Subject: Drive unit for our vehicle-builder customers

Hello,

We supply drive modules to builders of automated guided vehicles and need a low differential drive wheel unit: two driven wheels that steer by their speed difference and turn together under the vehicle. Our customers will bolt it in as delivered. We expect 500 a year.

Each unit carries 160 kg; casters carry the rest of a vehicle of up to 600 kg. Supply is 48 V, with 2 x 400 W. We need 0.75 m/s and 600 N of steady pull on a level, dry floor. The wheels must follow dips and bumps of 8 mm, and the unit must survive 3 g shocks at thresholds.

The unit must face any direction, half a turn each way, and report its heading as soon as it is switched on. People push dead vehicles about, and that must not tear the cables. If power fails, the unit must stop the vehicle and hold it on a 5% ramp, as ISO 3691-4 expects. For towing, it must be possible to free the wheels electrically.

Customers' chassis have six M6 screws on a 130 mm circle, and the cables must come up inside it. From floor to that face we allow 180 mm under load. The unit must turn within a 450 mm circle and weigh no more than 30 kg. A tape sensor with two M4 screws, 60 mm apart, goes on the front of the part that steers.

It runs indoors on dusty floors. Worn tyres are changed on site, so that job must not open anything greased.

We aim to buy at about EUR 2,500, with no more than EUR 15,000 of tooling in total.

Regards,
Purchasing, drive modules

# The design

## What the load, the pull and the ramp ask

- 160 kg at 3 g is 160 x 9.81 x 3 / 2, about 2,400 N a wheel. Either wheel may take it alone.
- A 150 mm wheel needs 600 x 0.075 / 2 = 22.5 N m for the pull.
- A 600 kg vehicle on 5% pulls with 600 x 9.81 x 0.05 = 294 N.

A 60 mm servo motor of 400 W would give 1.27 N m at 3,000 rpm; I count on 1.1 N m. At 90% efficiency the pull needs a ratio of at least 23, and 0.75 m/s allows 31 at most. I choose 27.

## Two 400 W drives inside a 450 mm circle

| Choice | Taken | Rejected, and why |
|---|---|---|
| Drive | Motors back to back on the axle, reducers in the hubs | Bought gearheads between motor and wheel, some 70 long: 2 x (105 + 70 + 52) = 454 mm, already over the circle. Belts: a broken one frees a braked wheel |
| Turning joint | Ball ring with a 60 mm bore | King pin: it blocks the cables' way up, and only about 47 mm remain above the motors on full bump |
| Springing | One hinged cradle on two struts | An arm for each wheel: doubles hinges and frames. I rejected it too soon, since it follows cross-level floors |
| Frame | Laser-cut, welded plate | Castings: patterns and core boxes would use up the tooling money |
| Brake | Slim brake inside the wheel spindle | Brake motor, about 136 long; each side has 111 |

A 125 mm wheel would be lower, but with the same 11 mm of tyre its rim would be 103 mm, less than the hub's 114 mm flange.

## 27:1 inside the wheel

Two planetary stages share the hub. The first has a 12-tooth sun and a 72-tooth ring, the second a 24-tooth sun and a 72-tooth ring. Both rings turn with the wheel and the second planets' pins stand still, so the ratio is 7 x 4 - 1 = 27. Each wheel gets 1.1 x 27 x 0.9 = 26.7 N m, and 53 N m at peak. At peak, a second-stage tooth carries about 380 N on 10 mm of width.

Two 60 x 78 x 10 bearings sit either side of the tread's middle, 23 mm apart. At 2,400 N, with 0.6 of it sideways, the worse one carries 1.25 + 1.44 x 75 / 23, about 6 kN, against a rating of 11.4 kN.

## Holding without power

A 1 N m spring-applied brake, 56 x 16, sits in each spindle between motor and input seal, where it stays dry. Through the gears the two hold 2 x 27 / 0.075 = 720 N. The pocket leaves a wall of 65 on 56 mm, which sees 173 N m at 3 g: 14 MPa.

## Keeping the tyres on the floor

The cradle swings 11 degrees on a 12 mm shaft, which moves the wheels 10.3 mm down and 9.9 mm up from the loaded position. At rated load each spring gives 430 N, 203 mm from the hinge. The wheels sit 105 mm from it, so with the cradle's weight each presses down with about 930 N.

The hinge is only 30 mm above the floor, so pulling takes little load off the wheels. At friction 0.6 they grip 0.6 x 1,860 / (1 + 0.6 x 30 / 105) = 950 N in the worse direction.

A 30 x 12 bar between the side plates stiffens the cradle when one wheel takes the whole shock.

## Free to turn, but not to wind up the cables

The wheels steer the unit: 356 N each way on a 308 mm track is 110 N m. Tyre scrub over the 44 mm of flat tread takes about 2 x 0.6 x 930 x 0.044 / 4 = 12 N m, and the seals, by estimate, under 1. A pinion turns a multi-turn absolute encoder four times for each turn of the ring, so the heading is known at switch-on.

A fixed 12 mm lug and an 8 mm pin at radius 66 would cost 17 degrees of the full turn. The pin therefore pushes a loose dog along a groove, and the stops lie at 185 degrees each way. Peak wheel torque against the stop is 707 x 0.308 = 218 N m, or 3,300 N at the pin: 66 MPa of shear.

## What each family is made of

| Pieces | Material | Process, and what it asks of the shape |
|---|---|---|
| Side plates, brackets, top plate, hanger, gussets, lugs | Mild steel S235 | Laser, bend, weld; tabs locate them, and seats are cut after welding |
| Encoder plate; cross bar; pin sleeves | S235 | Laser; saw; turning |
| Slewing rings, filling plug | 42CrMo4 | Turned; ring teeth hobbed, raceways hardened and ground |
| Spindle, cheek, hub, first ring gear, carrier | 42CrMo4 | Turned; inner teeth broached, so the hub's bearing bores are wider than its tooth roots |
| Input shaft, planets, second sun | 16MnCr5 | Turned, hobbed, case hardened |
| First-stage pins | 100Cr6 | Turned, hardened, ground |
| Rim, cap, lid, hinge shaft, studs, upper pins, strut tubes, rods and seats, pinion, pilot ring | C45 | Turned; pinion also hobbed |
| Stop dog | C45 | Milled |
| Tyre | Polyurethane rubber | Cast on the grooved rim, then turned |
| Slew seals; buffers | NBR | Moulded; cut from sheet |
| Springs | Spring steel | Coiled |

At 500 a year only tyre and seal need moulds.

## Bought parts and leads

Motors, brakes, encoder, bearings, shaft seals and rod ends are bought. Two 7 mm motor cables, two 5.5 mm feedback cables and the encoder's lead rise through the ring's bore. Loops behind the motors take the swing. The leads hang free for an estimated 1.15 m or more in the vehicle, so 185 degrees twist them by 161 degrees a metre at most. Separate cores feed the brakes, so that the wheels can be freed with the motors off: 48 V for 0.2 s, then pulsed to a third.

## Assembly and tyre change

The frames are welded, then faced and bored. Each drive is built on its spindle, closed with its lid, passed through the side plate and screwed on from outside, along flutes in the hub. Rims, caps and struts follow, then the ring and top frame, the hinge shaft and the cables. To change a tyre, three cap screws and six rim screws come out. The gear lid has its own three screws and stays shut.

## Check against the brief

| Target | Verdict |
|---|---|
| 160 kg, 48 V, 2 x 400 W | Met at mid travel: 2 x 930 = 1,860 N, against (160 + 27) x 9.81 = 1,834 |
| 0.75 m/s | Met: 0.87 |
| 600 N on a level floor | Met: 712 from the motors, 950 of grip |
| 8 mm dips and bumps | Met where both wheels cross them together: 10.3 down, 9.9 up. Missed under one wheel alone, since the cradle cannot roll |
| 3 g | To be tested with the separate arms; the single cradle's twist is estimated at 194 MPa, against a yield of 235 |
| Half a turn each way, heading, cables safe | Met: 185 degrees; cable life to be tested |
| Hold on 5% | Met: 720 N against 294 |
| Stop on power loss, ISO 3691-4 | To be tested in the vehicle |
| Freed for towing | Met: 48 V on the brakes' own cores opens them |
| 180 mm under load | Met: 165 |
| 450 mm circle | Met: 394 on full bump |
| 30 kg | Estimated 27 with the single cradle; to be weighed with the separate arms |
| Chassis screws, cables inside their circle | Met: six M6 threads on 130 mm, round a 60 mm bore |
| Tape sensor | Met on the single cradle; its place on the top frame is still to be drawn and checked |
| Dusty floors | Ring and hubs sealed; to be tested |
| Tyre change with the gears shut | Met: nine screws, none of them the lid's |
| EUR 2,500 and tooling | Not costed: parts, moulds and the broaches for the inner teeth must be quoted before release; plate frames, bought motors and few moulds serve it |

The model doesn't have the separate arms yet: it still has the single cradle, with the tape sensor on its front. Trade-offs I accept, except where I name a change, which must be made before release:

- The cradle cannot roll. By estimate, the low wheel loses full pull beyond 1 mm of cross-level and lifts near 3 mm, unless the vehicle can lean. The cradle must therefore give way to an arm for each wheel, sprung by its own strut, and the tape sensor must move from the cradle's front to the top frame. The arms and their hinges have to be worked out for 3 g, and will add weight and cost.
- In an 8 mm dip, grip falls to about 580 N.
- On full bump the tyres would reach a mounting face at 160 mm under load. Customers bolt the unit in as delivered, so the outer ring itself brings 5 mm more: 160 + 5 = 165 mm under load, still below 180. The chassis screws may enter 23 mm at most.
- The side plates' ends come down to 10 mm above the floor at either end of travel, and the hinge lugs to 9 mm on full bump.
- A powered run into the slew stop above about 150 degrees a second would bruise it, so the mounting sheet must limit the customer's controller to 100 degrees a second beyond a heading of 150 degrees either way.
- The motor cables bend at about 3.5 diameters with little room around them, so each needs a white mark where its clip grips it, which isn't in the model yet. The cable's maker must also confirm this bend for constant flexing.
- The slim brake's sizes must be confirmed with its supplier.

design.py (build123d, millimetres) builds the pieces and their assembly, and ends with product, the parts list, where each made piece names the folder of its shop programs. Its other words: bodies: what moves as one, the first standing still; joins: how the copies of a body hold; joints: a tree, each at 0 in the pose drawn; stops: copies that meet at the end of a range; loops: pins that close a linkage; couples: gears, screws, belts and cables; followers: pushed along until they touch; springs: their two ends; cables: drawn only; order: each copy with the way it comes from, and how far; show: about six seconds of the product at work; stands: false if it is held, hung or bolted down; mounted: what a wall, door or bench holds; part_of: the larger machine; yearly: how many are made in a year; spec: the ratings, loads, sizes and flows of such a product; drives: what moves each axis; tools: tool points with their payload. Part 1 of 3:

FILE: design.py
"""Differential drive wheel unit for guided vehicles: 2 x 400 W, 48 V, 27:1 hub reducers with brakes, sprung cradle, slewing ring."""
from math import acos, atan2, cos, degrees, pi, radians, sin, sqrt, tan

from build123d import *


# ---------------------------------------------------------------- shop standards
LEAD = 0.5  # lead-in chamfer
SLIP = 0.04  # play of a pilot or a running fit, off the shaft
TIGHT = 0.02  # interference of a press fit
FACING = 0.5  # taken off a seat after welding
PRESSURE_ANGLE = 20
DRILL_POINT = 0.5 / tan(radians(70))  # length of a 140 degree point, per mm of diameter
PITCH = {3: 0.5, 4: 0.7, 5: 0.8, 6: 1.0, 8: 1.25}
CLEAR = {3: 3.4, 4: 4.5, 5: 5.5, 6: 6.6}
HEAD_D = {3: 5.5, 4: 7, 5: 8.5, 6: 10}
SOCKET = {3: 2.5, 4: 3, 5: 4, 6: 5}

# ---------------------------------------------------------------- wheel and cradle (y, z from the axle)
WHEEL_D, TREAD_W, TREAD_R = 150, 52, 4
AXLE_Z = WHEEL_D / 2
DROOP = 5.5  # the cradle hangs nose down by this angle with the struts fully out
SWING = 2 * DROOP  # +-10 mm at the wheel
SIDE_X, SIDE_T = 119, 12
SIDE_IN = SIDE_X - SIDE_T
SIDE_L, SIDE_H, SIDE_TOP_L, SIDE_END_Z = 230, 110, 110, 25
SIDE_FOOT_R, SIDE_EDGE_R = 10, 4
WINDOW_D, WINDOW_Y = 33, 84
STUD_AT, STUD_D, STUD_COLLAR_D, STUD_COLLAR_L, STUD_TIP_L = (-102, -43), 12, 15, 2, 3
STUD_GROOVE_D, STUD_GROOVE_W, STUD_CLIP_T = 6, 0.8, 0.7  # retaining washer DIN 6799, size 6
HINGE_AT, HINGE_D = (105, -45), 12
SHAFT_TAP, SHAFT_TAP_L = 5, 8  # for a puller
SHAFT_GROOVE_D, SHAFT_GROOVE_W, SHAFT_CLIP_T = 10, 1.25, 1.2  # retaining washer DIN 6799, size 10
WAIST_D, WAIST_W = 10, 4.5  # the set screws in the side plates' ends enter waists of stud and shaft
SHEET_T = 4
ARM_TAB_W, ARM_TAB_L, ARM_POCKET_L = 16, 4, 5  # the cross members' tabs sit in blind pockets of the side plates
BRACKET_W, BRACKET_LOW, BRACKET_R = 100, -31, 4
BRACKET_ARM_Y, BRACKET_ARM_W, BRACKET_ARM_R, BRACKET_CORNER_R = -54, 26, 8, 3
NOTCH_W, NOTCH_Z, NOTCH_FLARE = 25, 0, 18
SENSOR_PITCH, SENSOR_Z, SENSOR_HOLE = 60, 13, 4.5  # magnetic tape sensor of the vehicle
REAR_TOP_W, REAR_TOP_Z, REAR_KNEE_Z = 130, 46, 20
REAR_LOW, REAR_FLOOR_W, REAR_ARM_W, REAR_ARM_R = -21, 120, 40, 25
BAR_W, BAR_T, BAR_Y = 30, 12, 60  # flat bar on the rear plate's floor, with fillet welds along it and at both ends

# ---------------------------------------------------------------- top frame (z from the floor)
TOP_Z, TOP_T, TOP_W, TOP_END_D, TOP_BULGE_D, TOP_BLEND_R = 145, 10, 130, 232, 156, 15
TOP_LOW = TOP_Z - TOP_T
TOP_BORE = 64  # pilot of the inner ring
TOP_BORE_R = 2  # the cables turn up round the bore's lower edge
SPARE_AT, SPARE_TAP = (30, -87), 5  # two spare tapped holes
HANGER_Y, HANGER_T, TENON_W, TENON_PITCH, TENON_PLAY = 100, 8, 10, 70, 0.2
HANGER_TOP_W, HANGER_KNEE_Z, HANGER_LOW = 100, 100, 63
TAB_Z, TAB_H = 78, 16
GUSSET_X, GUSSET_Y, GUSSET_LOW, GUSSET_NOSE, GUSSET_RELIEF, GUSSET_TAB_Z = 46, 5, 68, 5, 8, 100
GUSSET_KNEE, GUSSET_KNEE_R = (54, 124), 30  # its toe runs on over the motor
LUG_T, LUG_R, LUG_FRONT, LUG_TOP, LUG_KNEES = 10, 11, 88, 96, (48, 58)
BUSH_D, BUSH_L, BUSH_FLANGE_D, BUSH_FLANGE_T = 14, 9, 20, 1
HINGE_PLAY = 0.4  # a side; the shoulders of the tabs set the width of both weldments
LUG_X = SIDE_IN - HINGE_PLAY - BUSH_FLANGE_T - LUG_T
CLIP_REACH, CLIP_W, CLIP_T, CLIP_GRIP = 11, 10, 1.5, 0.4
CLIP_SCREW_AT, CLIP_LEAN = (7.5, 103), 30  # the power clips lean inward on the hanger, in line with their cables' loops
FEEDBACK_X, FEEDBACK_Y, LEAD_CLIP_Y = 13, 56, 52  # the thin cables are clipped under the top plate
SLEEVE_D, SLEEVE_X, SLEEVE_Y, SLEEVE_SCREWS = 12, 38, -76.5, (4, 16)
SLEEVE_Z = TOP_Z + SLEEVE_D / 2
PIN_HEAD_D, PIN_HEAD_L, PIN_BOSS_L = 12, 3, 2.5
SLEEVE_BORE, SLEEVE_STEP = 6, 21  # the narrow bore leaves the set screws 3 of thread
PIN_TAIL_D, PIN_TAIL_L, PIN_WAIST_D, PIN_WAIST_W = 5.8, 23, 4, 3.5

# ---------------------------------------------------------------- slewing ring (z from the top plate)
SLEW_M, SLEW_TEETH, SLEW_SHIFT, PINION_TEETH, PINION_Y = 1.5, 100, 0.8, 25, -95
OUTER_LOW, OUTER_TOP, OUTER_BORE, OUTER_FACE_D, OUTER_FACE_H = 6, 30, 106, 148, 6.5
MOUNT_PCD, MOUNT_N = 130, 6  # vehicle face: 6 x M6 on a 130 circle, screwed in 23 at most; on full bump the tyres stay 5 below it
INNER_TOP, INNER_BORE, INNER_D, INNER_PCD, INNER_N = 21, 60, 94, 76, 6
INNER_LAND_D, INNER_LAND_H, INNER_SPIGOT_L, INNER_CBORE_D, INNER_CBORE_L = 103, 12, 3, 11, 8
OUTER_COLLAR_D, OUTER_COLLAR_L = 112, 2.5  # carries the bore down past the lower seal's lip
RACE_D, RACE_Z, BALL_D, BALL_N = 104.5, 13.5, 8, 40
RACE_R, RACE_OFFSET = 4.16, 0.1  # two arcs a raceway, so that each ball bears at 45 degrees
SLEW_SEAL_T, SLEW_SEAL_FOOT_D = 1.5, 99
SLEW_SEAL_LIP, LIP_RISE, LIP_T, LIP_TIP = 0.3, 2.2, 1, (1, 0.7)  # a slanted lip, which the outer ring's bore bends back by the first size
GREASE_R, GREASE_ANGLE, GREASE_WAY_D, GREASE_PORT_D = 42, 240, 3, 2.5  # from the nipple under the top plate to the root of the raceway
NIPPLE_D, NIPPLE_L, NIPPLE_AF, NIPPLE_H, NIPPLE_Z, NIPPLE_BEAD_D, NIPPLE_TURN = 6, 5.5, 9, 12.5, 8, 6.5, 255  # DIN 71412 C
FILL_D, FILL_END, FILL_SETBACK = 8.5, 50, 0.25  # filling plug
FILL_PIN_R = 37.5  # a spring pin locks the plug
SPRING_PIN_D = 4  # nominal diameter: that of the drilled hole
SPRING_PIN_L = 20  # length
SPRING_PIN_WALL = 0.8  # wall thickness
SPRING_PIN_CHAMFER = 0.75  # length of the tapered ends
SPRING_PIN_SLOT = 0.48  # slot width, fitted
SLEW_END, DOG_R = 185, 66  # a pin under the outer ring pushes a dog to either end of a groove in the top plate
DOG_PIN_D, DOG_PIN_L, DOG_PIN_Z, DOG_PIN_BORE = 8, 18, 1, 8.05  # dowel ISO 8734; bonded, since a press fit would swell the raceway
DOG_W, DOG_H, DOG_ARC, DOG_SEAT_D, DOG_SEAT_ANGLE = 12, 10.5, 10, 8.5, 10
DOG_GROOVE_W, DOG_GROOVE_H = 12.3, 5
DOG_TRAVEL = SLEW_END - 180 + DOG_SEAT_ANGLE - degrees((DOG_SEAT_D - DOG_PIN_D) / 2 / DOG_R)  # each way
DOG_GROOVE_ARC = DOG_ARC + 2 * DOG_TRAVEL - degrees((DOG_GROOVE_W - DOG_W) / DOG_R)
PINION_LOW, PINION_HUB_D, PINION_HUB_L, PINION_W = 0.5, 16, 5.5, 6
ENCODER_D, ENCODER_L, ENCODER_SHAFT_D = 22, 17, 6
ENCODER_BUSH_D, ENCODER_BUSH_L, ENCODER_HOLE, ENCODER_FLAT = 10, 8, 18, 0.5  # M10 x 0.75 bush
ENCODER_PLATE_T, ENCODER_PLATE_R, ENCODER_EAR_R, ENCODER_SCREW_AT = 2, 13, 5, (20.5, -10)
ENCODER_Z = TOP_LOW - ENCODER_PLATE_T

# ---------------------------------------------------------------- struts (z from the lower eye)
STRUT_X = 82.5
EYE_D, EYE_W, EYE_BORE, EYE_BALL_D, EYE_BALL_W = 24, 9, 8, 15.9, 12  # rod end M8, ISO 12240-4 series K
EYE_SHANK = 22.5  # sold 42 long from the ball's centre, and cut to this
EYE_SEAT = EYE_D / 2
SEAT_D, SEAT_T = 30, 4
SEAT_PILOT_D, SEAT_PILOT_L, SEAT_CUP_D = 21.9, 2.5, 20  # the cup leaves the buffer room to bulge
TUBE_D, TUBE_TOP, ROD_D = 17, 74, 12
TUBE_BORE, GUIDE_D, GUIDE_L, ROD_L = 12.2, 14, 6, 52.5
STOP_PIN_D, STOP_PIN_L, STOP_PIN_Z, STOP_SLOT_W, STOP_SLOT_L = 3, 16, 3, 3.2, 42.5
BUFFER_D, BUFFER_BORE, BUFFER_T = 17, 11.4, 2  # stretched over the rod
SPRING_D, SPRING_WIRE, SPRING_COILS = 30, 3.8, 11
SPRING_FREE = 119  # 220 N with the strut out, 430 at mid travel and 640 on the buffer

# ---------------------------------------------------------------- wheel drive (z outward from the side plate's outer face)
MOTOR_SQ, MOTOR_L, MOTOR_CAP_L, MOTOR_BELL_L, MOTOR_FLANGE_T, MOTOR_CORNER_D = 60, 105, 11, 40, 7, 80
MOTOR_PILOT_D, MOTOR_PILOT_L, MOTOR_PCD, MOTOR_SHAFT_D, MOTOR_SHAFT_L = 50, 3, 70, 14, 30  # 60 mm servo flange
MOTOR_OUTLETS = ((-7, -36), (7, -102))  # mouths (across, along) of the power and feedback leads, which leave along the motor
OUTLET_D, OUTLET_L, OUTLET_X = 10, 18, 33.8  # low enough to pass the side plate's seat with their leads
KEY_W, KEY_L, KEY_Z, KEY_SUNK = 5, 16, 9, 3  # DIN 6885 key 5 x 5
FLANGE_D, FLANGE_T = 110, 8
SPIGOT_D, SPIGOT_L, FLANGE_PCD, FLANGE_N, SPINDLE_BORE = 82, 8, 98, 6, 28
FLANGE_CBORE, FLANGE_SEAT_D, ACCESS_D = (9, 5), 112, 10  # the spindle's screws go in from outside, along flutes of the hub
DOWEL_D, DOWEL_L, DOWEL_ANGLE, DOWEL_HOLE = 5, 12, 30, 5.1  # clocks the spindle
SEAL_D, SEAL_OD, SEAL_W = 65, 80, 8
INPUT_SEAL_OD, INPUT_SEAL_W, INPUT_SEAL_Z = 32, 4, 14
BRAKE_D, BRAKE_BORE, BRAKE_PCD, BRAKE_N, BRAKE_SEAT = 56, 26, 50, 3, 12  # the brake lies in the spindle, on the dry side of the input seal
BRAKE_L, BRAKE_MAGNET_L, BRAKE_PLATE_T, BRAKE_PLATE_BORE, BRAKE_GAP = 16, 10, 2, 31, 0.15
BRAKE_DISC_D, BRAKE_DISC_T, BRAKE_SLEEVE_D, BRAKE_NOTCH_D = 43, 2, 5, 7
SQUARE_AF, SQUARE_D, SQUARE_L, SQUARE_PLAY = 26, 30, 4, 0.15  # the brake's disc slides on this square of the input shaft
PILOT_RING_D, PILOT_RING_L = 58, 3.8  # centres the motor in the mouth of the brake's pocket
LEAD_SLOT_W, LEAD_SLOT_L, LEAD_SLOT_H, BRAKE_LEAD_Z = 6, 16, 13, 3.5  # the brake's leads pass under the motor's flange
BRAKE_PLUG_PITCH, BRAKE_PLUG_L = 2.5, 10  # they plug into the back of the power outlet
MAIN_D, MAIN_OD, MAIN_W, MAIN_Z = 60, 78, 10, (18, 41)  # bearings 6812
MAIN_PLAY = 0.1  # end play of the pair, under the cheek's shoulder
M1, SUN1, PLANET1, SHIFT1, STAGE1_W = 0.8, 12, 30, 0.3, 6  # first stage
M2, SUN2, PLANET2, STAGE2_Z, STAGE2_W = 1, 24, 24, 29, 11  # second stage
RING_TEETH, PLANETS, BACKLASH, END_PLAY = 72, 3, 0.05, 0.2
RING_ADDENDUM = 0.8  # in modules; short, to clear the planets' roots
ORBIT1, ORBIT2 = M1 * (SUN1 + PLANET1) / 2, M2 * (SUN2 + PLANET2) / 2
RATIO = (1 + RING_TEETH / SUN1) * (1 + RING_TEETH / SUN2) - 1
FIRST_PLANET_TURNS = (1 + RING_TEETH / SUN2) * RING_TEETH / PLANET1  # on its pin, for one turn of the wheel
NEEDLE1, NEEDLE2, NEEDLE_SUN = (6, 10, 6), (8, 12, 10), (12, 16, 10)  # bore, outside, width
PIN1_SEAT_D, PIN1_HEAD_D, PIN1_HEAD_L, PIN2_L, PIN2_Z = 5, 12, 1, 28, 19
CHEEK_PIN_HOLE = 8.05  # leaves room for the place error of both hole patterns
WASHER1_D, WASHER2_D, WASHER_T, PLANET_PLAY = 12, 14, 0.5, 0.1  # beside the planets
THRUST_BORE, THRUST_D, THRUST_T, THRUST_SUNK, CARRIER_PLAY = 30, 47, 1, 0.5, 0.3  # the carrier floats between two washers AS 3047
CAGE_LOW, CAGE_TOP, POCKET_D = STAGE2_Z - END_PLAY, STAGE2_Z + STAGE2_W + END_PLAY, 28
POST_R, POST_SPREAD = 22.5, 13
CHEEK_FLOOR, CHEEK_RECESS_D, CHEEK_SEAT, CHEEK_CBORE_D = 48, 57, 42.3, 9
HUB_Z, HUB_END, HUB_D, HUB_FLANGE_D, HUB_FLANGE_T, HUB_RELIEF_D = 9, 53, 96, 114, 10, 75
RING1_TOP, RING1_D, RING1_RECESS_D, RING1_PCD, RING1_N, RING1_CBORE = 60, 95.8, 68, 86, 6, (7.5, 4.4)
ORING_ID, ORING_CORD, ORING_GROOVE = 63, 1.5, (2, 1.15)
LID_D, LID_T, LID_DOME_D, LID_DOME_H, LID_PILOT_D, LID_PILOT_L = 84, 2, 64, 2.2, 61, 0.8
CARRIER_D, CARRIER_T, SPLINE_D = 46, 4.5, 23.5
INPUT_D, INPUT_Z, INPUT_SHOULDER, INPUT_NECK_D, INPUT_NECK_Z, INPUT_SCREW_Z = 25, -3, 27, 8, 42, 6
SUN1_OVER = 0.6  # the sun is wider than its planets by this at each end
KEYWAY_TO, KEYWAY_L = 9.3, 21
RIM_D, RIM_BORE = 128, 115
RIM_WEB_T, RIM_PCD, RIM_N = 21, 105, 6
RIB_D, RIB_W, RIB_PITCH, RIB_N = 125, 4, 11, 4  # the tyre's ribs key into grooves of the rim
CAP_D, CAP_FACE_D, CAP_H, CAP_PCD, CAP_N, CAP_CBORE = 113, 88, 6, 75, 3, (8, 3)
CAP_POCKET_D, CAP_POCKET_L, CAP_SKIRT_L, CAP_RELIEF_D = 64.5, 2.5, 2, 8.5
WHEEL_OUT = HUB_Z + TREAD_W
CAP_TOP = WHEEL_OUT + CAP_H
HUB_SHOULDER = HUB_Z + HUB_FLANGE_T
CHEEK_THRUST_Z = CHEEK_FLOOR - THRUST_SUNK
CARRIER_Z = CHEEK_THRUST_Z + THRUST_T + CARRIER_PLAY
CARRIER_TOP = CARRIER_Z + CARRIER_T
STAGE1_Z = CARRIER_TOP + WASHER_T + PLANET_PLAY
PIN1_HEAD_Z = STAGE1_Z + STAGE1_W + PLANET_PLAY
LID_THRUST_Z = PIN1_HEAD_Z + PIN1_HEAD_L + CARRIER_PLAY
LID_FACE = RING1_TOP + LID_T
PLANET2_Z, PLANET2_W = STAGE2_Z + WASHER_T, STAGE2_W - 2 * WASHER_T
POST_ANGLES = [360 / PLANETS * (k + 0.5) + s * POST_SPREAD for k in range(PLANETS) for s in (-1, 1)]

# Blind tapped holes as (thread, tapped depth, drilled depth)
MOTOR_TAP, POST_TAP, RING1_TAP, CAP_TAP = (5, 10.5, 12), (5, 11.5, 13), (4, 10.5, 12), (4, 5.1, 6.3)
PULLER_TAP, ROD_TAP, BRAKE_TAP = (SHAFT_TAP, SHAFT_TAP_L, SHAFT_TAP_L + 2.5), (8, 10, 12.5), (3, 7, 8.5)

# ---------------------------------------------------------------- harness
POWER_D, FEEDBACK_D, SLEW_LEAD_D = 7, 5.5, 4.5
POWER_X, POWER_RUN = 4, ((70, 131), (26, 129.5))  # the power cables run side by side under the top plate (y, z), and dip under its bore's edge
# The loops from the left (-1) and right (1) motor to their clips, as (point, direction); they keep a radius of 3.5 diameters through the swing
POWER_LOOP = {-1: ((-41, 61, 78), (0.5, 1, 0)), 1: ((40, 63, 76), (-0.5, 1, 0.3))}
FEEDBACK_LOOP = {-1: [((23, 56, 77), (0.5, 1, 0.4)), ((24, 83, 105), (-0.3, 0.2, 1))], 1: [((-28, 55, 82), (-0.6, 1, 0.1)), ((-29, 87, 106), (0.5, 0.2, 1))]}
COIL_AT, COIL_TILT = (-14, 68, 205), -24
TIE_AT, TIE_LOOP, TIE_D = (50, -30), 21, 2.5
CORE_D, CORE_COLOURS = 1.3, ("blue", "black", "white", "brown")

# ---------------------------------------------------------------- places that follow from the sizes
CRADLE = Pos(0, 0, AXLE_Z) * Rot(DROOP, 0, 0)
HINGE = (CRADLE * Pos(0, *HINGE_AT)).position
LOWER_EYE = (CRADLE * Pos(0, *STUD_AT)).position
UPPER_EYE = Vector(0, SLEEVE_Y, SLEEVE_Z)
STRUT_WAY = (UPPER_EYE - LOWER_EYE).normalized()
STRUT_L = (UPPER_EYE - LOWER_EYE).length
STRUT_LEAN = degrees(atan2(STRUT_WAY.Y, STRUT_WAY.Z))
SPRING_LOW = EYE_SEAT + SEAT_T
SPRING_L = STRUT_L - 2 * SPRING_LOW
ROD_LOW = STRUT_L - SPRING_LOW - ROD_L
STOP_Z = ROD_LOW + STOP_PIN_Z
SLOT_TOP = STOP_Z + STOP_PIN_D / 2
SLEEVE_L = STRUT_X - EYE_BALL_W / 2 - SLEEVE_X
STUD_REACH = SIDE_IN - STRUT_X - EYE_BALL_W / 2


# ================================================================ helpers
def tip_d(module, teeth, shift=0):
    return module * (teeth + 2 + 2 * shift)


def ring_bore(module, shift=0):
    return module * (RING_TEETH + 2 * shift - 2 * RING_ADDENDUM)


def polar(r, angle):
    return r * cos(radians(angle)), r * sin(radians(angle))


def flank(module, teeth, shift, thin, low, high, steps=5):
    """One involute flank between two radii, as (radius, degrees from the tooth's middle)."""
    alpha = radians(PRESSURE_ANGLE)
    base = module * teeth / 2 * cos(alpha)
    half = (pi / 2 + 2 * shift * tan(alpha) - thin / module) / teeth + tan(alpha) - alpha
    start = max(low, base)
    radii = [start + (high - start) * k / (steps - 1) for k in range(steps)]
    return [(r, degrees(half - tan(acos(base / r)) + acos(base / r))) for r in radii]


def toothed(teeth, side, root):
    """A gear's outline from one flank; a tooth points along +x."""
    with BuildSketch() as sketch:
        with BuildLine():
            for k in range(teeth):
                mid, step = 360 * k / teeth, 360 / teeth
                (foot_r, foot), (tip_r, tip) = side[0], side[-1]
                for hand in (-1, 1):
                    Spline(*[polar(r, mid + hand * a) for r, a in side])
                    if root < foot_r - 1e-6:
                        Line(polar(root, mid + hand * foot), polar(foot_r, mid + hand * foot))
                ThreePointArc(polar(tip_r, mid - tip), polar(tip_r, mid), polar(tip_r, mid + tip))
                ThreePointArc(polar(root, mid + foot), polar(root, mid + step / 2), polar(root, mid + step - foot))
        make_face()
    return sketch.sketch


def spur(module, teeth, shift=0):
    """Outside teeth, drawn a little past the tip so that the turned blank gives the tip."""
    root = module * (teeth / 2 + shift - 1.25)
    return toothed(teeth, flank(module, teeth, shift, BACKLASH, root, tip_d(module, teeth, shift) / 2 + 0.05), root)


def ring_flank(module, shift=0):
    """The flank of a space in a ring gear."""
    return flank(module, RING_TEETH, shift, -BACKLASH, ring_bore(module, shift) / 2 - 0.05, module * (RING_TEETH / 2 + shift + 1.25))


def spline_flank():
    """The flank of the carrier's spline, which takes the shortened teeth of the second sun."""
    return flank(M2, SUN2, 0, BACKLASH - TIGHT, 0, (SPLINE_D - 2 * TIGHT) / 2, 3)


def outline(profile):
    """(radius, z) corners of a turned profile given as (diameter, z) or (diameter, z, chamfer)."""
    corners, points = [Vector(p[0] / 2, p[1]) for p in profile], []
    for k, p in enumerate(profile):
        ways = [(corners[(k + s) % len(corners)] - corners[k]).normalized() * p[2] for s in (-1, 1)] if len(p) > 2 else [Vector()]
        points += [((corners[k] + w).X, (corners[k] + w).Y) for w in ways]
    return points


def section(profile):
    """The half section of a turned piece, ready to revolve about z."""
    with BuildSketch(Plane.XZ) as sketch:
        with BuildLine():
            Polyline(*outline(profile), close=True)
        make_face()
    return sketch.sketch


def ring(bore, outside, low, high, edge=0):
    """The profile of a plain ring."""
    corners = [(bore, low), (outside, low), (outside, high), (bore, high)]
    return [(*c, edge) if edge and c[0] else c for c in corners]


def blind(size, depth, drilled, core=None):
    """A blind tapped (or reamed, from its core size) hole that runs down from z = 0, with the drill's point."""
    core = core or size - PITCH[size]
    with BuildPart() as hole:
        revolve(section([(0, 0), (size, 0), (size, -depth), (core, -depth), (core, -drilled), (0, -drilled - DRILL_POINT * core)]), Axis.Z)
    return hole.part


def circle_of(diameter, count, start=0):
    return [polar(diameter / 2, start + 360 * k / count) for k in range(count)]


def dog_sketch(arc, width):
    """A round-ended arc about the slew axis, with its middle on +x."""
    with BuildSketch() as sketch:
        with BuildLine(mode=Mode.PRIVATE):
            middle = CenterArc((0, 0), DOG_R, -arc / 2, arc)
        SlotArc(middle, width)
    return sketch.sketch


MOTOR_HOLES, BRAKE_HOLES = circle_of(MOTOR_PCD, 4, 45), circle_of(BRAKE_PCD, BRAKE_N, 60)
FLANGE_HOLES, DOWEL_AT = circle_of(FLANGE_PCD, FLANGE_N), polar(FLANGE_PCD / 2, DOWEL_ANGLE)
POST_HOLES = [polar(POST_R, a) for a in POST_ANGLES]
PIN1_HOLES, PIN2_HOLES = circle_of(2 * ORBIT1, PLANETS), circle_of(2 * ORBIT2, PLANETS)
RING1_HOLES = circle_of(RING1_PCD, RING1_N, 30)
RIM_HOLES = circle_of(RIM_PCD, RIM_N, 30)
CAP_HOLES, LID_HOLES = circle_of(CAP_PCD, CAP_N, 60), circle_of(CAP_PCD, CAP_N)
GREASE_AT = polar(GREASE_R, GREASE_ANGLE)
MOUNT_HOLES, INNER_HOLES = circle_of(MOUNT_PCD, MOUNT_N, 30), circle_of(INNER_PCD, INNER_N, 30)
SPARE_HOLES = [(s * SPARE_AT[0], SPARE_AT[1]) for s in (-1, 1)]
ENCODER_EARS = [(s * ENCODER_SCREW_AT[0], ENCODER_SCREW_AT[1]) for s in (-1, 1)]
ENCODER_HOLES = [(x, PINION_Y + y) for x, y in ENCODER_EARS]
CLIP_HOLES = [(s * CLIP_SCREW_AT[0], CLIP_SCREW_AT[1]) for s in (-1, 1)]
LEAD_CLIP_HOLES = [*[(s * (FEEDBACK_X + CLIP_REACH), FEEDBACK_Y) for s in (-1, 1)], (CLIP_REACH, -LEAD_CLIP_Y)]


# ================================================================ cradle
def side_plate_sketch(side):
    """Seen from outside with the rear to the right, so the left plate (side -1) lies upside down."""
    with BuildSketch() as sketch:
        half = [(SIDE_L / 2, -SIDE_H / 2), (SIDE_L / 2, SIDE_END_Z), (SIDE_TOP_L / 2, SIDE_H / 2)]
        Polygon(*half, *[(-y, z) for y, z in reversed(half)], align=None)
        corners = sketch.vertices().group_by(Axis.Y)
        fillet(corners[0], SIDE_FOOT_R)
        fillet(corners[1] + corners[2], SIDE_EDGE_R)
        with GridLocations(2 * WINDOW_Y, 0, 2, 1):
            Circle(WINDOW_D / 2, mode=Mode.SUBTRACT)
    return sketch.sketch if side > 0 else mirror(sketch.sketch, Plane.XZ)


def side_places(side):
    """The stud's hole, the hinge's hole and the two pockets in that sketch."""
    return [(y, side * z) for y, z in (STUD_AT, HINGE_AT, (-ARM_TAB_Y, ARM_TAB_Z), (ARM_TAB_Y, ARM_TAB_Z))]


ARM_TAB_Y, ARM_TAB_Z = BRACKET_ARM_W / 2 - BRACKET_ARM_Y, BRACKET_LOW + SHEET_T / 2
ARM_POCKET = (ARM_TAB_W + 3.2, SHEET_T + TENON_PLAY)  # its round ends meet the tab's corners
DOWEL_SEAT = (DOWEL_D - TIGHT, DOWEL_L / 2, DOWEL_L / 2 + 1, DOWEL_D - 0.2)


def side_plate(side):
    """The inner face lies on z = 0."""
    outline_sketch = side_plate_sketch(side)
    stud, hinge, *pockets = side_places(side)
    with BuildPart() as plate:
        extrude(outline_sketch, SIDE_T, dir=(0, 0, 1))
        with Locations((0, 0, SIDE_T - FACING)):
            Cylinder(FLANGE_SEAT_D / 2, FACING, align=(Align.CENTER, Align.CENTER, Align.MIN), mode=Mode.SUBTRACT)
            CounterSinkHole(SPIGOT_D / 2, SPIGOT_D / 2 + LEAD, counter_sink_angle=90)
            with Locations(DOWEL_AT):
                add(blind(*DOWEL_SEAT), mode=Mode.SUBTRACT)
        with Locations(*FLANGE_HOLES):
            Hole(5 / 2)
        with Locations(Location(stud, (180, 0, 0))):
            CounterSinkHole(STUD_D / 2, STUD_D / 2 + LEAD, counter_sink_angle=90)
        with Locations((*hinge, SIDE_T)):
            CounterSinkHole(HINGE_D / 2, HINGE_D / 2 + LEAD, counter_sink_angle=90)
        for way, (y, z) in ((-1, stud), (1, hinge)):  # M4 set screws
            with Locations(Location((way * SIDE_L / 2, z, SIDE_T / 2), (0, way * 90, 0))):
                Hole(4 / 2, SIDE_L / 2 - abs(y))
        with BuildSketch(), Locations(*pockets):
            SlotOverall(*ARM_POCKET)
        extrude(amount=ARM_POCKET_L, mode=Mode.SUBTRACT)
    return plate.part


def make_side_plate():
    return side_plate(-1)


def make_right_side_plate():
    return side_plate(1)


BEND, FLOOR_L = BRACKET_R + SHEET_T, SIDE_L / 2 + BRACKET_ARM_Y


def floor_sketch(width, arm, root):
    """The floor of a cross member, with its two arms and their tabs."""
    length = FLOOR_L - BRACKET_ARM_W + arm
    with BuildSketch() as floor:
        with Locations((0, length)):
            Rectangle(width, length - BEND, align=(Align.CENTER, Align.MAX))
            Rectangle(2 * SIDE_IN, arm, align=(Align.CENTER, Align.MAX))
        fillet(floor.vertices().group_by(Axis.Y)[1].sort_by(Axis.X)[1:3], root)
        with Locations((0, SIDE_L / 2 - ARM_TAB_Y)):
            Rectangle(2 * (SIDE_IN + ARM_TAB_L), ARM_TAB_W)
    return floor.sketch


def front_wall_sketch():
    height = SIDE_END_Z - BRACKET_LOW
    with BuildSketch() as wall:
        with Locations((0, BEND)):
            Rectangle(BRACKET_W, height - BEND, align=(Align.CENTER, Align.MIN))
        with Locations((0, NOTCH_Z - BRACKET_LOW)):  # the slew encoder dips into this notch
            Circle(NOTCH_W / 2, mode=Mode.SUBTRACT)
            Rectangle(NOTCH_W, height, align=(Align.CENTER, Align.MIN), mode=Mode.SUBTRACT)
        top = wall.vertices().group_by(Axis.Y)[-1].sort_by(Axis.X)
        fillet(top[1:3], NOTCH_FLARE)
        fillet([top[0], top[-1]], BRACKET_CORNER_R)
        with Locations((0, SENSOR_Z - BRACKET_LOW)), GridLocations(SENSOR_PITCH, 0, 2, 1):
            Circle(SENSOR_HOLE / 2, mode=Mode.SUBTRACT)
    return wall.sketch


def rear_wall_sketch():
    half = [(REAR_FLOOR_W / 2, BRACKET_LOW + BEND), (REAR_FLOOR_W / 2, REAR_LOW), (SIDE_IN, REAR_LOW), (SIDE_IN, REAR_KNEE_Z), (REAR_TOP_W / 2, REAR_TOP_Z)]
    with BuildSketch() as wall:
        with Locations((0, -BRACKET_LOW)):
            Polygon(*half, *[(-x, z) for x, z in reversed(half)], align=None)
        fillet(wall.vertices().group_by(Axis.Y)[-1], SIDE_FOOT_R)
    return wall.sketch


def bend_sketch():
    with BuildSketch(Plane.YZ) as bend:
        with Locations((BEND, BEND)):
            Circle(BEND)
            Circle(BRACKET_R, mode=Mode.SUBTRACT)
        Rectangle(BEND, BEND, align=(Align.MIN, Align.MIN), mode=Mode.INTERSECT)
    return bend.sketch


def make_front_bracket():
    """Its underside lies on z = 0 and the outside of its wall on y = 0."""
    with BuildPart() as bracket:
        extrude(floor_sketch(BRACKET_W, BRACKET_ARM_W, BRACKET_ARM_R), SHEET_T)
        extrude(bend_sketch(), BRACKET_W / 2, both=True)
        extrude(Plane.XZ * front_wall_sketch(), SHEET_T, dir=(0, 1, 0))
    return bracket.part


def make_rear_plate():
    with BuildPart() as plate:
        extrude(floor_sketch(REAR_FLOOR_W, REAR_ARM_W, REAR_ARM_R), SHEET_T)
        extrude(bend_sketch(), REAR_FLOOR_W / 2, both=True)
        extrude(Plane.XZ * rear_wall_sketch(), SHEET_T, dir=(0, 1, 0))
    return plate.part


def make_cross_bar():
    """Carries the twist of the cradle when one wheel rides higher than the other. Its underside lies on z = 0."""
    with BuildPart() as bar:
        with BuildSketch(Plane.YZ):
            Rectangle(BAR_W, BAR_T, align=(Align.CENTER, Align.MIN))
        extrude(amount=SIDE_IN, both=True)
    return bar.part


STUD_END, STUD_GROOVE_Z = STUD_REACH + EYE_BALL_W + STUD_TIP_L, STUD_REACH + EYE_BALL_W + END_PLAY
LOWER_STUD = [(0, -SIDE_T), (STUD_D - SLIP, -SIDE_T, LEAD), (STUD_D - SLIP, 0), (STUD_COLLAR_D, 0), (STUD_COLLAR_D, STUD_COLLAR_L, 1.2), (STUD_D, STUD_COLLAR_L),
              (STUD_D, STUD_REACH, LEAD), (EYE_BORE - SLIP, STUD_REACH), (EYE_BORE - SLIP, STUD_END, LEAD), (0, STUD_END)]
STUD_WAIST = (-(SIDE_T + WAIST_W) / 2, -(SIDE_T - WAIST_W) / 2)


def make_lower_stud():
    with BuildPart() as stud:
        revolve(section(LOWER_STUD), Axis.Z)
        revolve(section(ring(STUD_GROOVE_D, STUD_D, STUD_GROOVE_Z, STUD_GROOVE_Z + STUD_GROOVE_W)), Axis.Z, mode=Mode.SUBTRACT)
        revolve(section(ring(WAIST_D, STUD_D, *STUD_WAIST)), Axis.Z, mode=Mode.SUBTRACT)
    return stud.part


HINGE_SHAFT = ring(0, HINGE_D - SLIP, -SIDE_X, SIDE_X, LEAD)
SHAFT_WAIST = (SIDE_IN + (SIDE_T - WAIST_W) / 2, SIDE_IN + (SIDE_T + WAIST_W) / 2)
SHAFT_GROOVE = (LUG_X - 2 * HINGE_PLAY - SHAFT_GROOVE_W, LUG_X - 2 * HINGE_PLAY)  # the clips stand just inside the lugs


def make_hinge_shaft():
    with BuildPart() as shaft:
        revolve(section(HINGE_SHAFT), Axis.Z)
        with Locations((0, 0, SIDE_X), Location((0, 0, -SIDE_X), (180, 0, 0))):
            add(blind(*PULLER_TAP), mode=Mode.SUBTRACT)
        for way in (-1, 1):
            for d, ends in ((WAIST_D, SHAFT_WAIST), (SHAFT_GROOVE_D, SHAFT_GROOVE)):
                revolve(section(ring(d, HINGE_D, *[way * z for z in ends])), Axis.Z, mode=Mode.SUBTRACT)
    return shaft.part


# ================================================================ top frame
def top_plate_sketch():
    with BuildSketch() as sketch:
        Circle(TOP_END_D / 2)
        Rectangle(TOP_W, 2 * TOP_END_D, mode=Mode.INTERSECT)
        Circle(TOP_BULGE_D / 2)
        corners = sketch.vertices().filter_by(lambda v: abs(abs(v.X) - TOP_W / 2) < 0.01)
        fillet([v for v in corners if abs(v.Y) < TOP_BULGE_D / 2], TOP_BLEND_R)
        fillet([v for v in corners if abs(v.Y) > TOP_BULGE_D / 2], BRACKET_CORNER_R)
        with Locations((0, HANGER_Y)), GridLocations(TENON_PITCH, 0, 2, 1):
            Rectangle(TENON_W + TENON_PLAY, HANGER_T + TENON_PLAY, mode=Mode.SUBTRACT)
        with Locations((0, PINION_Y)):
            Circle(ENCODER_HOLE / 2, mode=Mode.SUBTRACT)
    return sketch.sketch


RING_SEAT_D = INNER_D + 2
TOP_TAPS = (([*INNER_HOLES, GREASE_AT], 6), (SPARE_HOLES, SPARE_TAP), (LEAD_CLIP_HOLES, 4), (ENCODER_HOLES, 3))


def make_top_plate():
    with BuildPart() as plate:
        extrude(top_plate_sketch(), TOP_T)
        with Locations((0, 0, TOP_T - FACING)):
            Cylinder(RING_SEAT_D / 2, FACING, align=(Align.CENTER, Align.CENTER, Align.MIN), mode=Mode.SUBTRACT)
            CounterSinkHole(TOP_BORE / 2, TOP_BORE / 2 + LEAD, counter_sink_angle=90)
        fillet(plate.edges(Select.LAST).sort_by(Axis.Z)[0], TOP_BORE_R)
        extrude(Pos(0, 0, TOP_T) * dog_sketch(DOG_GROOVE_ARC, DOG_GROOVE_W), DOG_GROOVE_H, dir=(0, 0, -1), mode=Mode.SUBTRACT)
        for holes, thread in TOP_TAPS:
            with Locations(*holes):
                Hole(thread / 2)
    return plate.part


def hanger_sketch():
    with BuildSketch() as sketch:
        half = [(LUG_X, HANGER_LOW), (LUG_X, HANGER_KNEE_Z), (HANGER_TOP_W / 2, TOP_LOW)]
        Polygon(*half, *[(-x, z) for x, z in reversed(half)], align=None)
        with Locations((0, TOP_LOW + TOP_T / 2)), GridLocations(TENON_PITCH, 0, 2, 1):
            Rectangle(TENON_W, TOP_T)
        with Locations((0, TAB_Z)):
            Rectangle(2 * (LUG_X + LUG_T), TAB_H)
        with Locations((0, GUSSET_TAB_Z)), GridLocations(2 * GUSSET_X, 0, 2, 1):
            Rectangle(HANGER_T + TENON_PLAY, TAB_H + TENON_PLAY, mode=Mode.SUBTRACT)
    return sketch.sketch


def make_hanger():
    with BuildPart() as hanger:
        extrude(hanger_sketch(), HANGER_T)
        with Locations(*CLIP_HOLES):
            Hole(4 / 2)
    return hanger.part


def make_gusset():
    """Carries the pull of the wheels from the hanger to the top plate beside the ring."""
    back = HANGER_Y - HANGER_T / 2
    with BuildPart() as gusset:
        with BuildSketch() as sketch:
            Polygon((back, TOP_LOW), (GUSSET_Y, TOP_LOW), (GUSSET_Y, TOP_LOW - GUSSET_NOSE), GUSSET_KNEE, (back - GUSSET_NOSE, GUSSET_LOW), (back, GUSSET_LOW), align=None)
            chamfer(sketch.vertices().group_by(Axis.X)[-1].sort_by(Axis.Y)[-1], GUSSET_RELIEF)  # clears the hanger's weld
            fillet(sketch.vertices().sort_by_distance((*GUSSET_KNEE, 0))[0], GUSSET_KNEE_R)
            with Locations((HANGER_Y, GUSSET_TAB_Z)):
                Rectangle(HANGER_T, TAB_H)
        extrude(amount=HANGER_T)
    return gusset.part


def hinge_lug_sketch():
    back = HANGER_Y + HANGER_T / 2
    with BuildSketch() as sketch:
        with BuildLine():
            eye = CenterArc((HINGE.Y, HINGE.Z), LUG_R, 220, 185)
            Polyline(eye @ 1, (back, LUG_KNEES[1]), (back, LUG_TOP), (LUG_FRONT, LUG_TOP), (LUG_FRONT, LUG_KNEES[0]), eye @ 0)
        make_face()
        fillet(sketch.vertices().group_by(Axis.X)[0], SIDE_EDGE_R)
        with Locations((back, TAB_Z)):
            Rectangle(2 * HANGER_T, TAB_H + TENON_PLAY, mode=Mode.SUBTRACT)
    return sketch.sketch


def make_hinge_lug():
    with BuildPart() as lug:
        extrude(hinge_lug_sketch(), LUG_T)
        with Locations((HINGE.Y, HINGE.Z)):
            Hole(BUSH_D / 2)
    return lug.part


PIN_SLEEVE = [(SLEEVE_BORE, 0, 0.3), (SLEEVE_D, 0, 0.3), (SLEEVE_D, SLEEVE_L, 0.3), (EYE_BORE, SLEEVE_L, 0.3), (EYE_BORE, SLEEVE_STEP),
              (SLEEVE_BORE, SLEEVE_STEP - DRILL_POINT * (EYE_BORE - SLEEVE_BORE))]


def make_pin_sleeve():
    with BuildPart() as sleeve:
        revolve(section(PIN_SLEEVE), Axis.Z)
        with Locations(*[Location((SLEEVE_D / 2, 0, z), (0, 90, 0)) for z in SLEEVE_SCREWS]):
            Hole(3 / 2, SLEEVE_D / 2)
    return sleeve.part


PIN_L = SLEEVE_L + EYE_BALL_W
UPPER_PIN = [(0, 0), (PIN_TAIL_D, 0, LEAD), (PIN_TAIL_D, PIN_TAIL_L), (EYE_BORE - SLIP, PIN_TAIL_L, LEAD), (EYE_BORE - SLIP, PIN_L), (PIN_HEAD_D, PIN_L),
             (PIN_HEAD_D, PIN_L + PIN_HEAD_L, 1), (EYE_BORE, PIN_L + PIN_HEAD_L), (EYE_BORE, PIN_L + PIN_HEAD_L + PIN_BOSS_L, LEAD), (0, PIN_L + PIN_HEAD_L + PIN_BOSS_L)]


def make_upper_pin():
    with BuildPart() as pin:
        revolve(section(UPPER_PIN), Axis.Z)
        for z in SLEEVE_SCREWS:  # waists for the set screws
            revolve(section(ring(PIN_WAIST_D, PIN_HEAD_D, z - PIN_WAIST_W / 2, z + PIN_WAIST_W / 2)), Axis.Z, mode=Mode.SUBTRACT)
    return pin.part


# ================================================================ slewing ring and its encoder
def race(side):
    """The pointed arch of the outer (side 1) or the inner (-1) raceway."""
    with BuildSketch(Plane.XZ) as sketch:
        with Locations((RACE_D / 2 - side * RACE_OFFSET, RACE_Z - RACE_OFFSET)):
            Circle(RACE_R)
        with Locations((RACE_D / 2 - side * RACE_OFFSET, RACE_Z + RACE_OFFSET)):
            Circle(RACE_R, mode=Mode.INTERSECT)
    return sketch.sketch


def race_radius(side, z):
    """How far that raceway lies from the slew axis, z above the balls' centres."""
    return RACE_D / 2 + side * (sqrt(RACE_R ** 2 - (abs(z) + RACE_OFFSET) ** 2) - RACE_OFFSET)


SLEW_TIP_D = tip_d(SLEW_M, SLEW_TEETH, SLEW_SHIFT)
COLLAR_LOW = OUTER_LOW - OUTER_COLLAR_L
OUTER_RING = [(OUTER_BORE, COLLAR_LOW, LEAD), (OUTER_COLLAR_D, COLLAR_LOW, LEAD), (OUTER_COLLAR_D, OUTER_LOW), (SLEW_TIP_D, OUTER_LOW, LEAD),
              (SLEW_TIP_D, OUTER_TOP - OUTER_FACE_H, 1), (OUTER_FACE_D, OUTER_TOP - OUTER_FACE_H), (OUTER_FACE_D, OUTER_TOP, LEAD), (OUTER_BORE, OUTER_TOP, LEAD)]
DOG_PIN_AT, DOG_PIN_SUNK = (-DOG_R, 0), DOG_PIN_Z + DOG_PIN_L - OUTER_LOW
DOG_PIN_HOLE = (DOG_PIN_BORE, DOG_PIN_SUNK, DOG_PIN_SUNK + 1, DOG_PIN_D - 0.2)

def make_outer_ring():
    with BuildPart() as outer:
        revolve(section(OUTER_RING), Axis.Z)
        extrude(spur(SLEW_M, SLEW_TEETH, SLEW_SHIFT), OUTER_TOP, mode=Mode.INTERSECT)
        revolve(race(1), Axis.Z, mode=Mode.SUBTRACT)
        with Locations(*MOUNT_HOLES):
            Hole(6 / 2)
        with Locations(Location((*DOG_PIN_AT, OUTER_LOW), (180, 0, 0))):
            add(blind(*DOG_PIN_HOLE), mode=Mode.SUBTRACT)
            Cone(DOG_PIN_D / 2 + LEAD, 0, DOG_PIN_D / 2 + LEAD, align=(Align.CENTER, Align.CENTER, Align.MIN), mode=Mode.SUBTRACT)
    return outer.part


DOG_SEATS = [polar(DOG_R, way * DOG_SEAT_ANGLE) for way in (-1, 1)]


def make_stop_dog():
    """Its lost motion lets the ring turn a little more than once. The outer ring keeps it in its groove; z = 0 is the top plate's face."""
    with BuildPart() as dog:
        extrude(Pos(0, 0, -DOG_GROOVE_H) * dog_sketch(DOG_ARC, DOG_W), DOG_H, dir=(0, 0, 1))
        with Locations(*DOG_SEATS):  # hollow seats for the pin
            Cylinder(DOG_SEAT_D / 2, DOG_H, align=(Align.CENTER, Align.CENTER, Align.MIN), mode=Mode.SUBTRACT)
    return dog.part


LAND_LOW, LAND_TOP = RACE_Z - INNER_LAND_H / 2, RACE_Z + INNER_LAND_H / 2
INNER_RING = [(INNER_BORE, -INNER_SPIGOT_L, LEAD), (TOP_BORE - SLIP, -INNER_SPIGOT_L, LEAD), (TOP_BORE - SLIP, -FACING), (INNER_D, -FACING, LEAD), (INNER_D, LAND_LOW), (INNER_LAND_D, LAND_LOW),
              (INNER_LAND_D, LAND_TOP), (INNER_D, LAND_TOP), (INNER_D, INNER_TOP, 0.3), (INNER_BORE, INNER_TOP, 1)]
GREASE_WAY_TOP = RACE_Z + GREASE_WAY_D / 2
GREASE_WAY = [(0, -FACING), (GREASE_WAY_D, -FACING), (GREASE_WAY_D, GREASE_WAY_TOP), (0, GREASE_WAY_TOP + DRILL_POINT * GREASE_WAY_D)]


def make_inner_ring():
    with BuildPart() as inner:
        revolve(section(INNER_RING), Axis.Z)
        revolve(race(-1), Axis.Z, mode=Mode.SUBTRACT)
        with Locations(*[(x, y, INNER_TOP) for x, y in INNER_HOLES]):
            CounterBoreHole(CLEAR[6] / 2, INNER_CBORE_D / 2, INNER_CBORE_L)
        with Locations(Location((-RACE_D / 2, 0, RACE_Z), (0, -90, 0))):  # the balls go in here
            Hole(FILL_D / 2, RACE_D / 2)
        with Locations((-FILL_PIN_R, 0)):
            Hole(SPRING_PIN_D / 2)
        revolve(Pos(*GREASE_AT) * section(GREASE_WAY), Axis((*GREASE_AT, 0), (0, 0, 1)), mode=Mode.SUBTRACT)
        with Locations(Rot(0, 0, GREASE_ANGLE) * Location((INNER_LAND_D / 2, 0, RACE_Z), (0, 90, 0))):
            Hole(GREASE_PORT_D / 2, INNER_LAND_D / 2 - GREASE_R)
    return inner.part


FILLING_PLUG = [(0, INNER_BORE / 2), (FILL_D - SLIP, INNER_BORE / 2, LEAD), (FILL_D - SLIP, FILL_END), (0, FILL_END)]
FILL_GROOVE_Z = RACE_D / 2 - FILL_SETBACK


def make_filling_plug():
    """z is the distance from the slew axis."""
    with BuildPart() as plug:
        revolve(section(FILLING_PLUG), Axis.Z)
        with Locations(Location((0, 0, FILL_GROOVE_Z), (90, 0, 0))):
            Hole(BALL_D / 2)
        with Locations(Location((0, 0, FILL_PIN_R), (0, 90, 0))):
            Hole(SPRING_PIN_D / 2)
    return plug.part


LIP_D = OUTER_BORE + 2 * SLEW_SEAL_LIP
SLEW_SEAL = [(INNER_D, 0), (SLEW_SEAL_FOOT_D, 0), (LIP_D, LIP_RISE), (LIP_D - LIP_TIP[0], LIP_RISE + LIP_TIP[1]), (SLEW_SEAL_FOOT_D, LIP_T), (SLEW_SEAL_FOOT_D - LEAD, SLEW_SEAL_T), (INNER_D, SLEW_SEAL_T)]


def make_slew_seal():
    """The lip points away from the balls, so that it sheds dirt and lets old grease out."""
    with BuildPart() as seal:
        revolve(section(SLEW_SEAL), Axis.Z)
    return seal.part


PINION_TIP_D, PINION_H = tip_d(SLEW_M, PINION_TEETH), PINION_HUB_L + PINION_W
PINION = [(ENCODER_SHAFT_D, 0, 0.3), (PINION_HUB_D, 0, LEAD), (PINION_HUB_D, PINION_HUB_L), (PINION_TIP_D, PINION_HUB_L, 0.3), (PINION_TIP_D, PINION_H, 0.3), (ENCODER_SHAFT_D, PINION_H, 0.3)]


def make_pinion():
    with BuildPart() as pinion:
        revolve(section(PINION), Axis.Z)
        extrude(spur(SLEW_M, PINION_TEETH), PINION_H, mode=Mode.INTERSECT)
        with Locations(Location((0, PINION_HUB_D / 2, PINION_HUB_L / 2), (-90, 0, 0))):
            Hole(3 / 2, PINION_HUB_D / 2)
    return pinion.part


def make_encoder_plate():
    with BuildPart() as plate:
        with BuildSketch() as sketch:
            ear_x, ear_y = ENCODER_SCREW_AT
            with Locations((0, ear_y)):
                SlotCenterToCenter(2 * ear_x, 2 * ENCODER_EAR_R)
            Circle(ENCODER_PLATE_R)
            fillet(sketch.vertices().filter_by(lambda v: abs(v.Y - ear_y - ENCODER_EAR_R) < 0.01 and abs(v.X) < ENCODER_PLATE_R), BRACKET_CORNER_R)
            Circle((ENCODER_BUSH_D + TENON_PLAY) / 2, mode=Mode.SUBTRACT)
            with Locations(*ENCODER_EARS):  # slotted, to set the backlash
                SlotCenterToCenter(1, CLEAR[3], rotation=90, mode=Mode.SUBTRACT)
        extrude(amount=ENCODER_PLATE_T)
    return plate.part


# ================================================================ struts
STRUT_TUBE = [(8, EYE_SEAT), (SEAT_D, EYE_SEAT, 1), (SEAT_D, SPRING_LOW, 0.3), (SEAT_PILOT_D, SPRING_LOW), (SEAT_PILOT_D, SPRING_LOW + SEAT_PILOT_L, LEAD), (TUBE_D, SPRING_LOW + SEAT_PILOT_L),
              (TUBE_D, TUBE_TOP, 0.3), (GUIDE_D, TUBE_TOP, 0.3), (GUIDE_D, TUBE_TOP - GUIDE_L), (TUBE_BORE, TUBE_TOP - GUIDE_L), (TUBE_BORE, EYE_SHANK), (8, EYE_SHANK)]


def make_strut_tube():
    with BuildPart() as tube:
        revolve(section(STRUT_TUBE), Axis.Z)
        with BuildSketch(Plane.YZ):  # the stop pin runs in these slots
            with Locations((0, SLOT_TOP - STOP_SLOT_L / 2)):
                SlotOverall(STOP_SLOT_L, STOP_SLOT_W, rotation=90)
        extrude(amount=TUBE_D, both=True, mode=Mode.SUBTRACT)
    return tube.part


STRUT_ROD = ring(0, ROD_D - SLIP, 0, ROD_L, 0.3)


def make_strut_rod():
    with BuildPart() as rod:
        revolve(section(STRUT_ROD), Axis.Z)
        with Locations((0, 0, ROD_L)):
            add(blind(*ROD_TAP), mode=Mode.SUBTRACT)
        with Locations(Location((0, 0, STOP_PIN_Z), (0, 90, 0))):
            Hole((STOP_PIN_D - TIGHT) / 2)
    return rod.part


SPRING_SEAT = [(8, 0), (SEAT_D, 0, 1), (SEAT_D, SEAT_T, 0.3), (SEAT_PILOT_D, SEAT_T), (SEAT_PILOT_D, SEAT_T + SEAT_PILOT_L, 0.3), (SEAT_CUP_D, SEAT_T + SEAT_PILOT_L, 0.3), (SEAT_CUP_D, SEAT_T), (8, SEAT_T)]


def make_spring_seat():
    with BuildPart() as seat:
        revolve(section(SPRING_SEAT), Axis.Z)
    return seat.part


def make_buffer():
    with BuildPart() as buffer:
        Cylinder(BUFFER_D / 2, BUFFER_T, align=(Align.CENTER, Align.CENTER, Align.MIN))
        Hole(BUFFER_BORE / 2)
    return buffer.part


def make_spring():
    with BuildPart() as spring:
        Cylinder(SPRING_D / 2, SPRING_L, align=(Align.CENTER, Align.CENTER, Align.MIN))
        Hole(SPRING_D / 2 - SPRING_WIRE)
    return spring.part


# ================================================================ hub reducer and wheel
PILOT_FLOOR = PILOT_RING_L + END_PLAY - SPIGOT_L
MAIN_SEAT_D, MAIN_BORE = MAIN_D - TIGHT, MAIN_OD - TIGHT  # g6 under the standing rings, N6 round the turning ones
CAGE_D = MAIN_D - LEAD
SPINDLE = [(PILOT_RING_D, -SPIGOT_L, LEAD), (SPIGOT_D - SLIP, -SPIGOT_L, LEAD), (SPIGOT_D - SLIP, -FACING), (FLANGE_D, -FACING, LEAD), (FLANGE_D, FLANGE_T, LEAD), (SEAL_D, FLANGE_T),
           (SEAL_D, MAIN_Z[0], 0.8), (MAIN_SEAT_D, MAIN_Z[0]), (MAIN_SEAT_D, MAIN_Z[0] + MAIN_W), (CAGE_D, CAGE_LOW), (CAGE_D, CAGE_TOP, LEAD), (SPINDLE_BORE, CAGE_TOP),
           (SPINDLE_BORE, INPUT_SEAL_Z + INPUT_SEAL_W), (INPUT_SEAL_OD, INPUT_SEAL_Z + INPUT_SEAL_W), (INPUT_SEAL_OD, INPUT_SEAL_Z - LEAD), (INPUT_SEAL_OD + 1, BRAKE_SEAT),
           (BRAKE_D, BRAKE_SEAT), (BRAKE_D, PILOT_FLOOR, 0.3), (PILOT_RING_D, PILOT_FLOOR)]
BRAKE_LEAD_Y, BRAKE_SOCKET_Z = MOTOR_OUTLETS[0][0], MOTOR_OUTLETS[0][1] + OUTLET_L
LEAD_SLOT_AT = (OUTLET_X - (LEAD_SLOT_L - LEAD_SLOT_W) / 2, BRAKE_LEAD_Y)
PIN2_HOLE = (NEEDLE2[0] - TIGHT, CAGE_LOW - PIN2_Z, CAGE_LOW - PIN2_Z + 1, 7.5)


def make_spindle():
    with BuildPart() as spindle:
        revolve(section(SPINDLE), Axis.Z)
        with Locations(*[(x, y, CAGE_LOW) for x, y in PIN2_HOLES]):  # planet pockets leave three posts
            Cylinder(POCKET_D / 2, CAGE_TOP, align=(Align.CENTER, Align.CENTER, Align.MIN), mode=Mode.SUBTRACT)
            add(blind(*PIN2_HOLE), mode=Mode.SUBTRACT)
        with Locations(*[(x, y, CAGE_TOP) for x, y in POST_HOLES]):
            add(blind(*POST_TAP), mode=Mode.SUBTRACT)
        with Locations(*[Location((x, y, -SPIGOT_L), (180, 0, 0)) for x, y in MOTOR_HOLES]):
            add(blind(*MOTOR_TAP), mode=Mode.SUBTRACT)
        with Locations(*[(x, y, FLANGE_T) for x, y in FLANGE_HOLES]):
            CounterBoreHole(CLEAR[5] / 2, FLANGE_CBORE[0] / 2, FLANGE_CBORE[1])
        with Locations(DOWEL_AT):
            Hole(DOWEL_HOLE / 2)
        with Locations(*[Location((x, y, BRAKE_SEAT), (180, 0, 0)) for x, y in BRAKE_HOLES]):
            add(blind(*BRAKE_TAP), mode=Mode.SUBTRACT)
        with BuildSketch(Plane.XY.offset(-SPIGOT_L)), Locations(LEAD_SLOT_AT):
            SlotOverall(LEAD_SLOT_L, LEAD_SLOT_W)
        extrude(amount=LEAD_SLOT_H, mode=Mode.SUBTRACT)
    return spindle.part


PILOT_RING = ring(MOTOR_PILOT_D, PILOT_RING_D - SLIP, 0, PILOT_RING_L, LEAD)


def make_pilot_ring():
    with BuildPart() as pilot:
        revolve(section(PILOT_RING), Axis.Z)
    return pilot.part


MAIN_END, THRUST_SEAT_D = MAIN_Z[1] + MAIN_W, THRUST_D + 0.1
CHEEK_SHOULDER = MAIN_END + MAIN_PLAY
CHEEK = [(SPINDLE_BORE, CAGE_TOP, LEAD), (MAIN_SEAT_D, CAGE_TOP, LEAD), (MAIN_SEAT_D, CHEEK_SHOULDER), (SEAL_D, CHEEK_SHOULDER), (SEAL_D, HUB_END, 0.3), (CHEEK_RECESS_D, HUB_END, 0.3),
         (CHEEK_RECESS_D, CHEEK_FLOOR), (THRUST_SEAT_D, CHEEK_FLOOR), (THRUST_SEAT_D, CHEEK_THRUST_Z), (SPINDLE_BORE, CHEEK_THRUST_Z, LEAD)]


def make_cheek():
    with BuildPart() as cheek:
        revolve(section(CHEEK), Axis.Z)
        with Locations(*[Location((x, y, CAGE_TOP), (180, 0, 0)) for x, y in PIN2_HOLES]):
            CounterSinkHole(CHEEK_PIN_HOLE / 2, CHEEK_PIN_HOLE / 2 + LEAD, counter_sink_angle=90)
        with Locations(*[(x, y, CHEEK_FLOOR) for x, y in POST_HOLES]):
            CounterBoreHole(CLEAR[5] / 2, CHEEK_CBORE_D / 2, CHEEK_FLOOR - CHEEK_SEAT)
    return cheek.part


HUB_PILOT_D = HUB_D - 2 * SLIP
HUB = [(SEAL_OD, HUB_Z, LEAD), (HUB_FLANGE_D, HUB_Z, LEAD), (HUB_FLANGE_D, HUB_SHOULDER, LEAD), (HUB_PILOT_D, HUB_SHOULDER), (HUB_PILOT_D, HUB_END, LEAD), (MAIN_BORE, HUB_END, LEAD),
       (MAIN_BORE, MAIN_Z[1]), (HUB_RELIEF_D, MAIN_Z[1]), (HUB_RELIEF_D, STAGE2_Z + STAGE2_W), (ring_bore(M2), STAGE2_Z + STAGE2_W), (ring_bore(M2), STAGE2_Z), (HUB_RELIEF_D, STAGE2_Z),
       (HUB_RELIEF_D, MAIN_Z[0] + MAIN_W), (MAIN_BORE, MAIN_Z[0] + MAIN_W), (MAIN_BORE, HUB_Z + SEAL_W, LEAD), (SEAL_OD, HUB_Z + SEAL_W)]


def make_hub():
    with BuildPart() as hub:
        revolve(section(HUB), Axis.Z)
        spaces = ring_flank(M2)
        extrude(toothed(RING_TEETH, spaces, spaces[0][0]), HUB_END, mode=Mode.SUBTRACT)
        with Locations(*RIM_HOLES):
            Hole(5 / 2)
        with Locations(*FLANGE_HOLES):
            Hole(ACCESS_D / 2)
        with Locations(*[(x, y, HUB_END) for x, y in RING1_HOLES]):
            add(blind(*RING1_TAP), mode=Mode.SUBTRACT)
    return hub.part


RING1_LOW, RING1_END = STAGE1_Z - 2 * END_PLAY, RING1_TOP + LID_PILOT_L
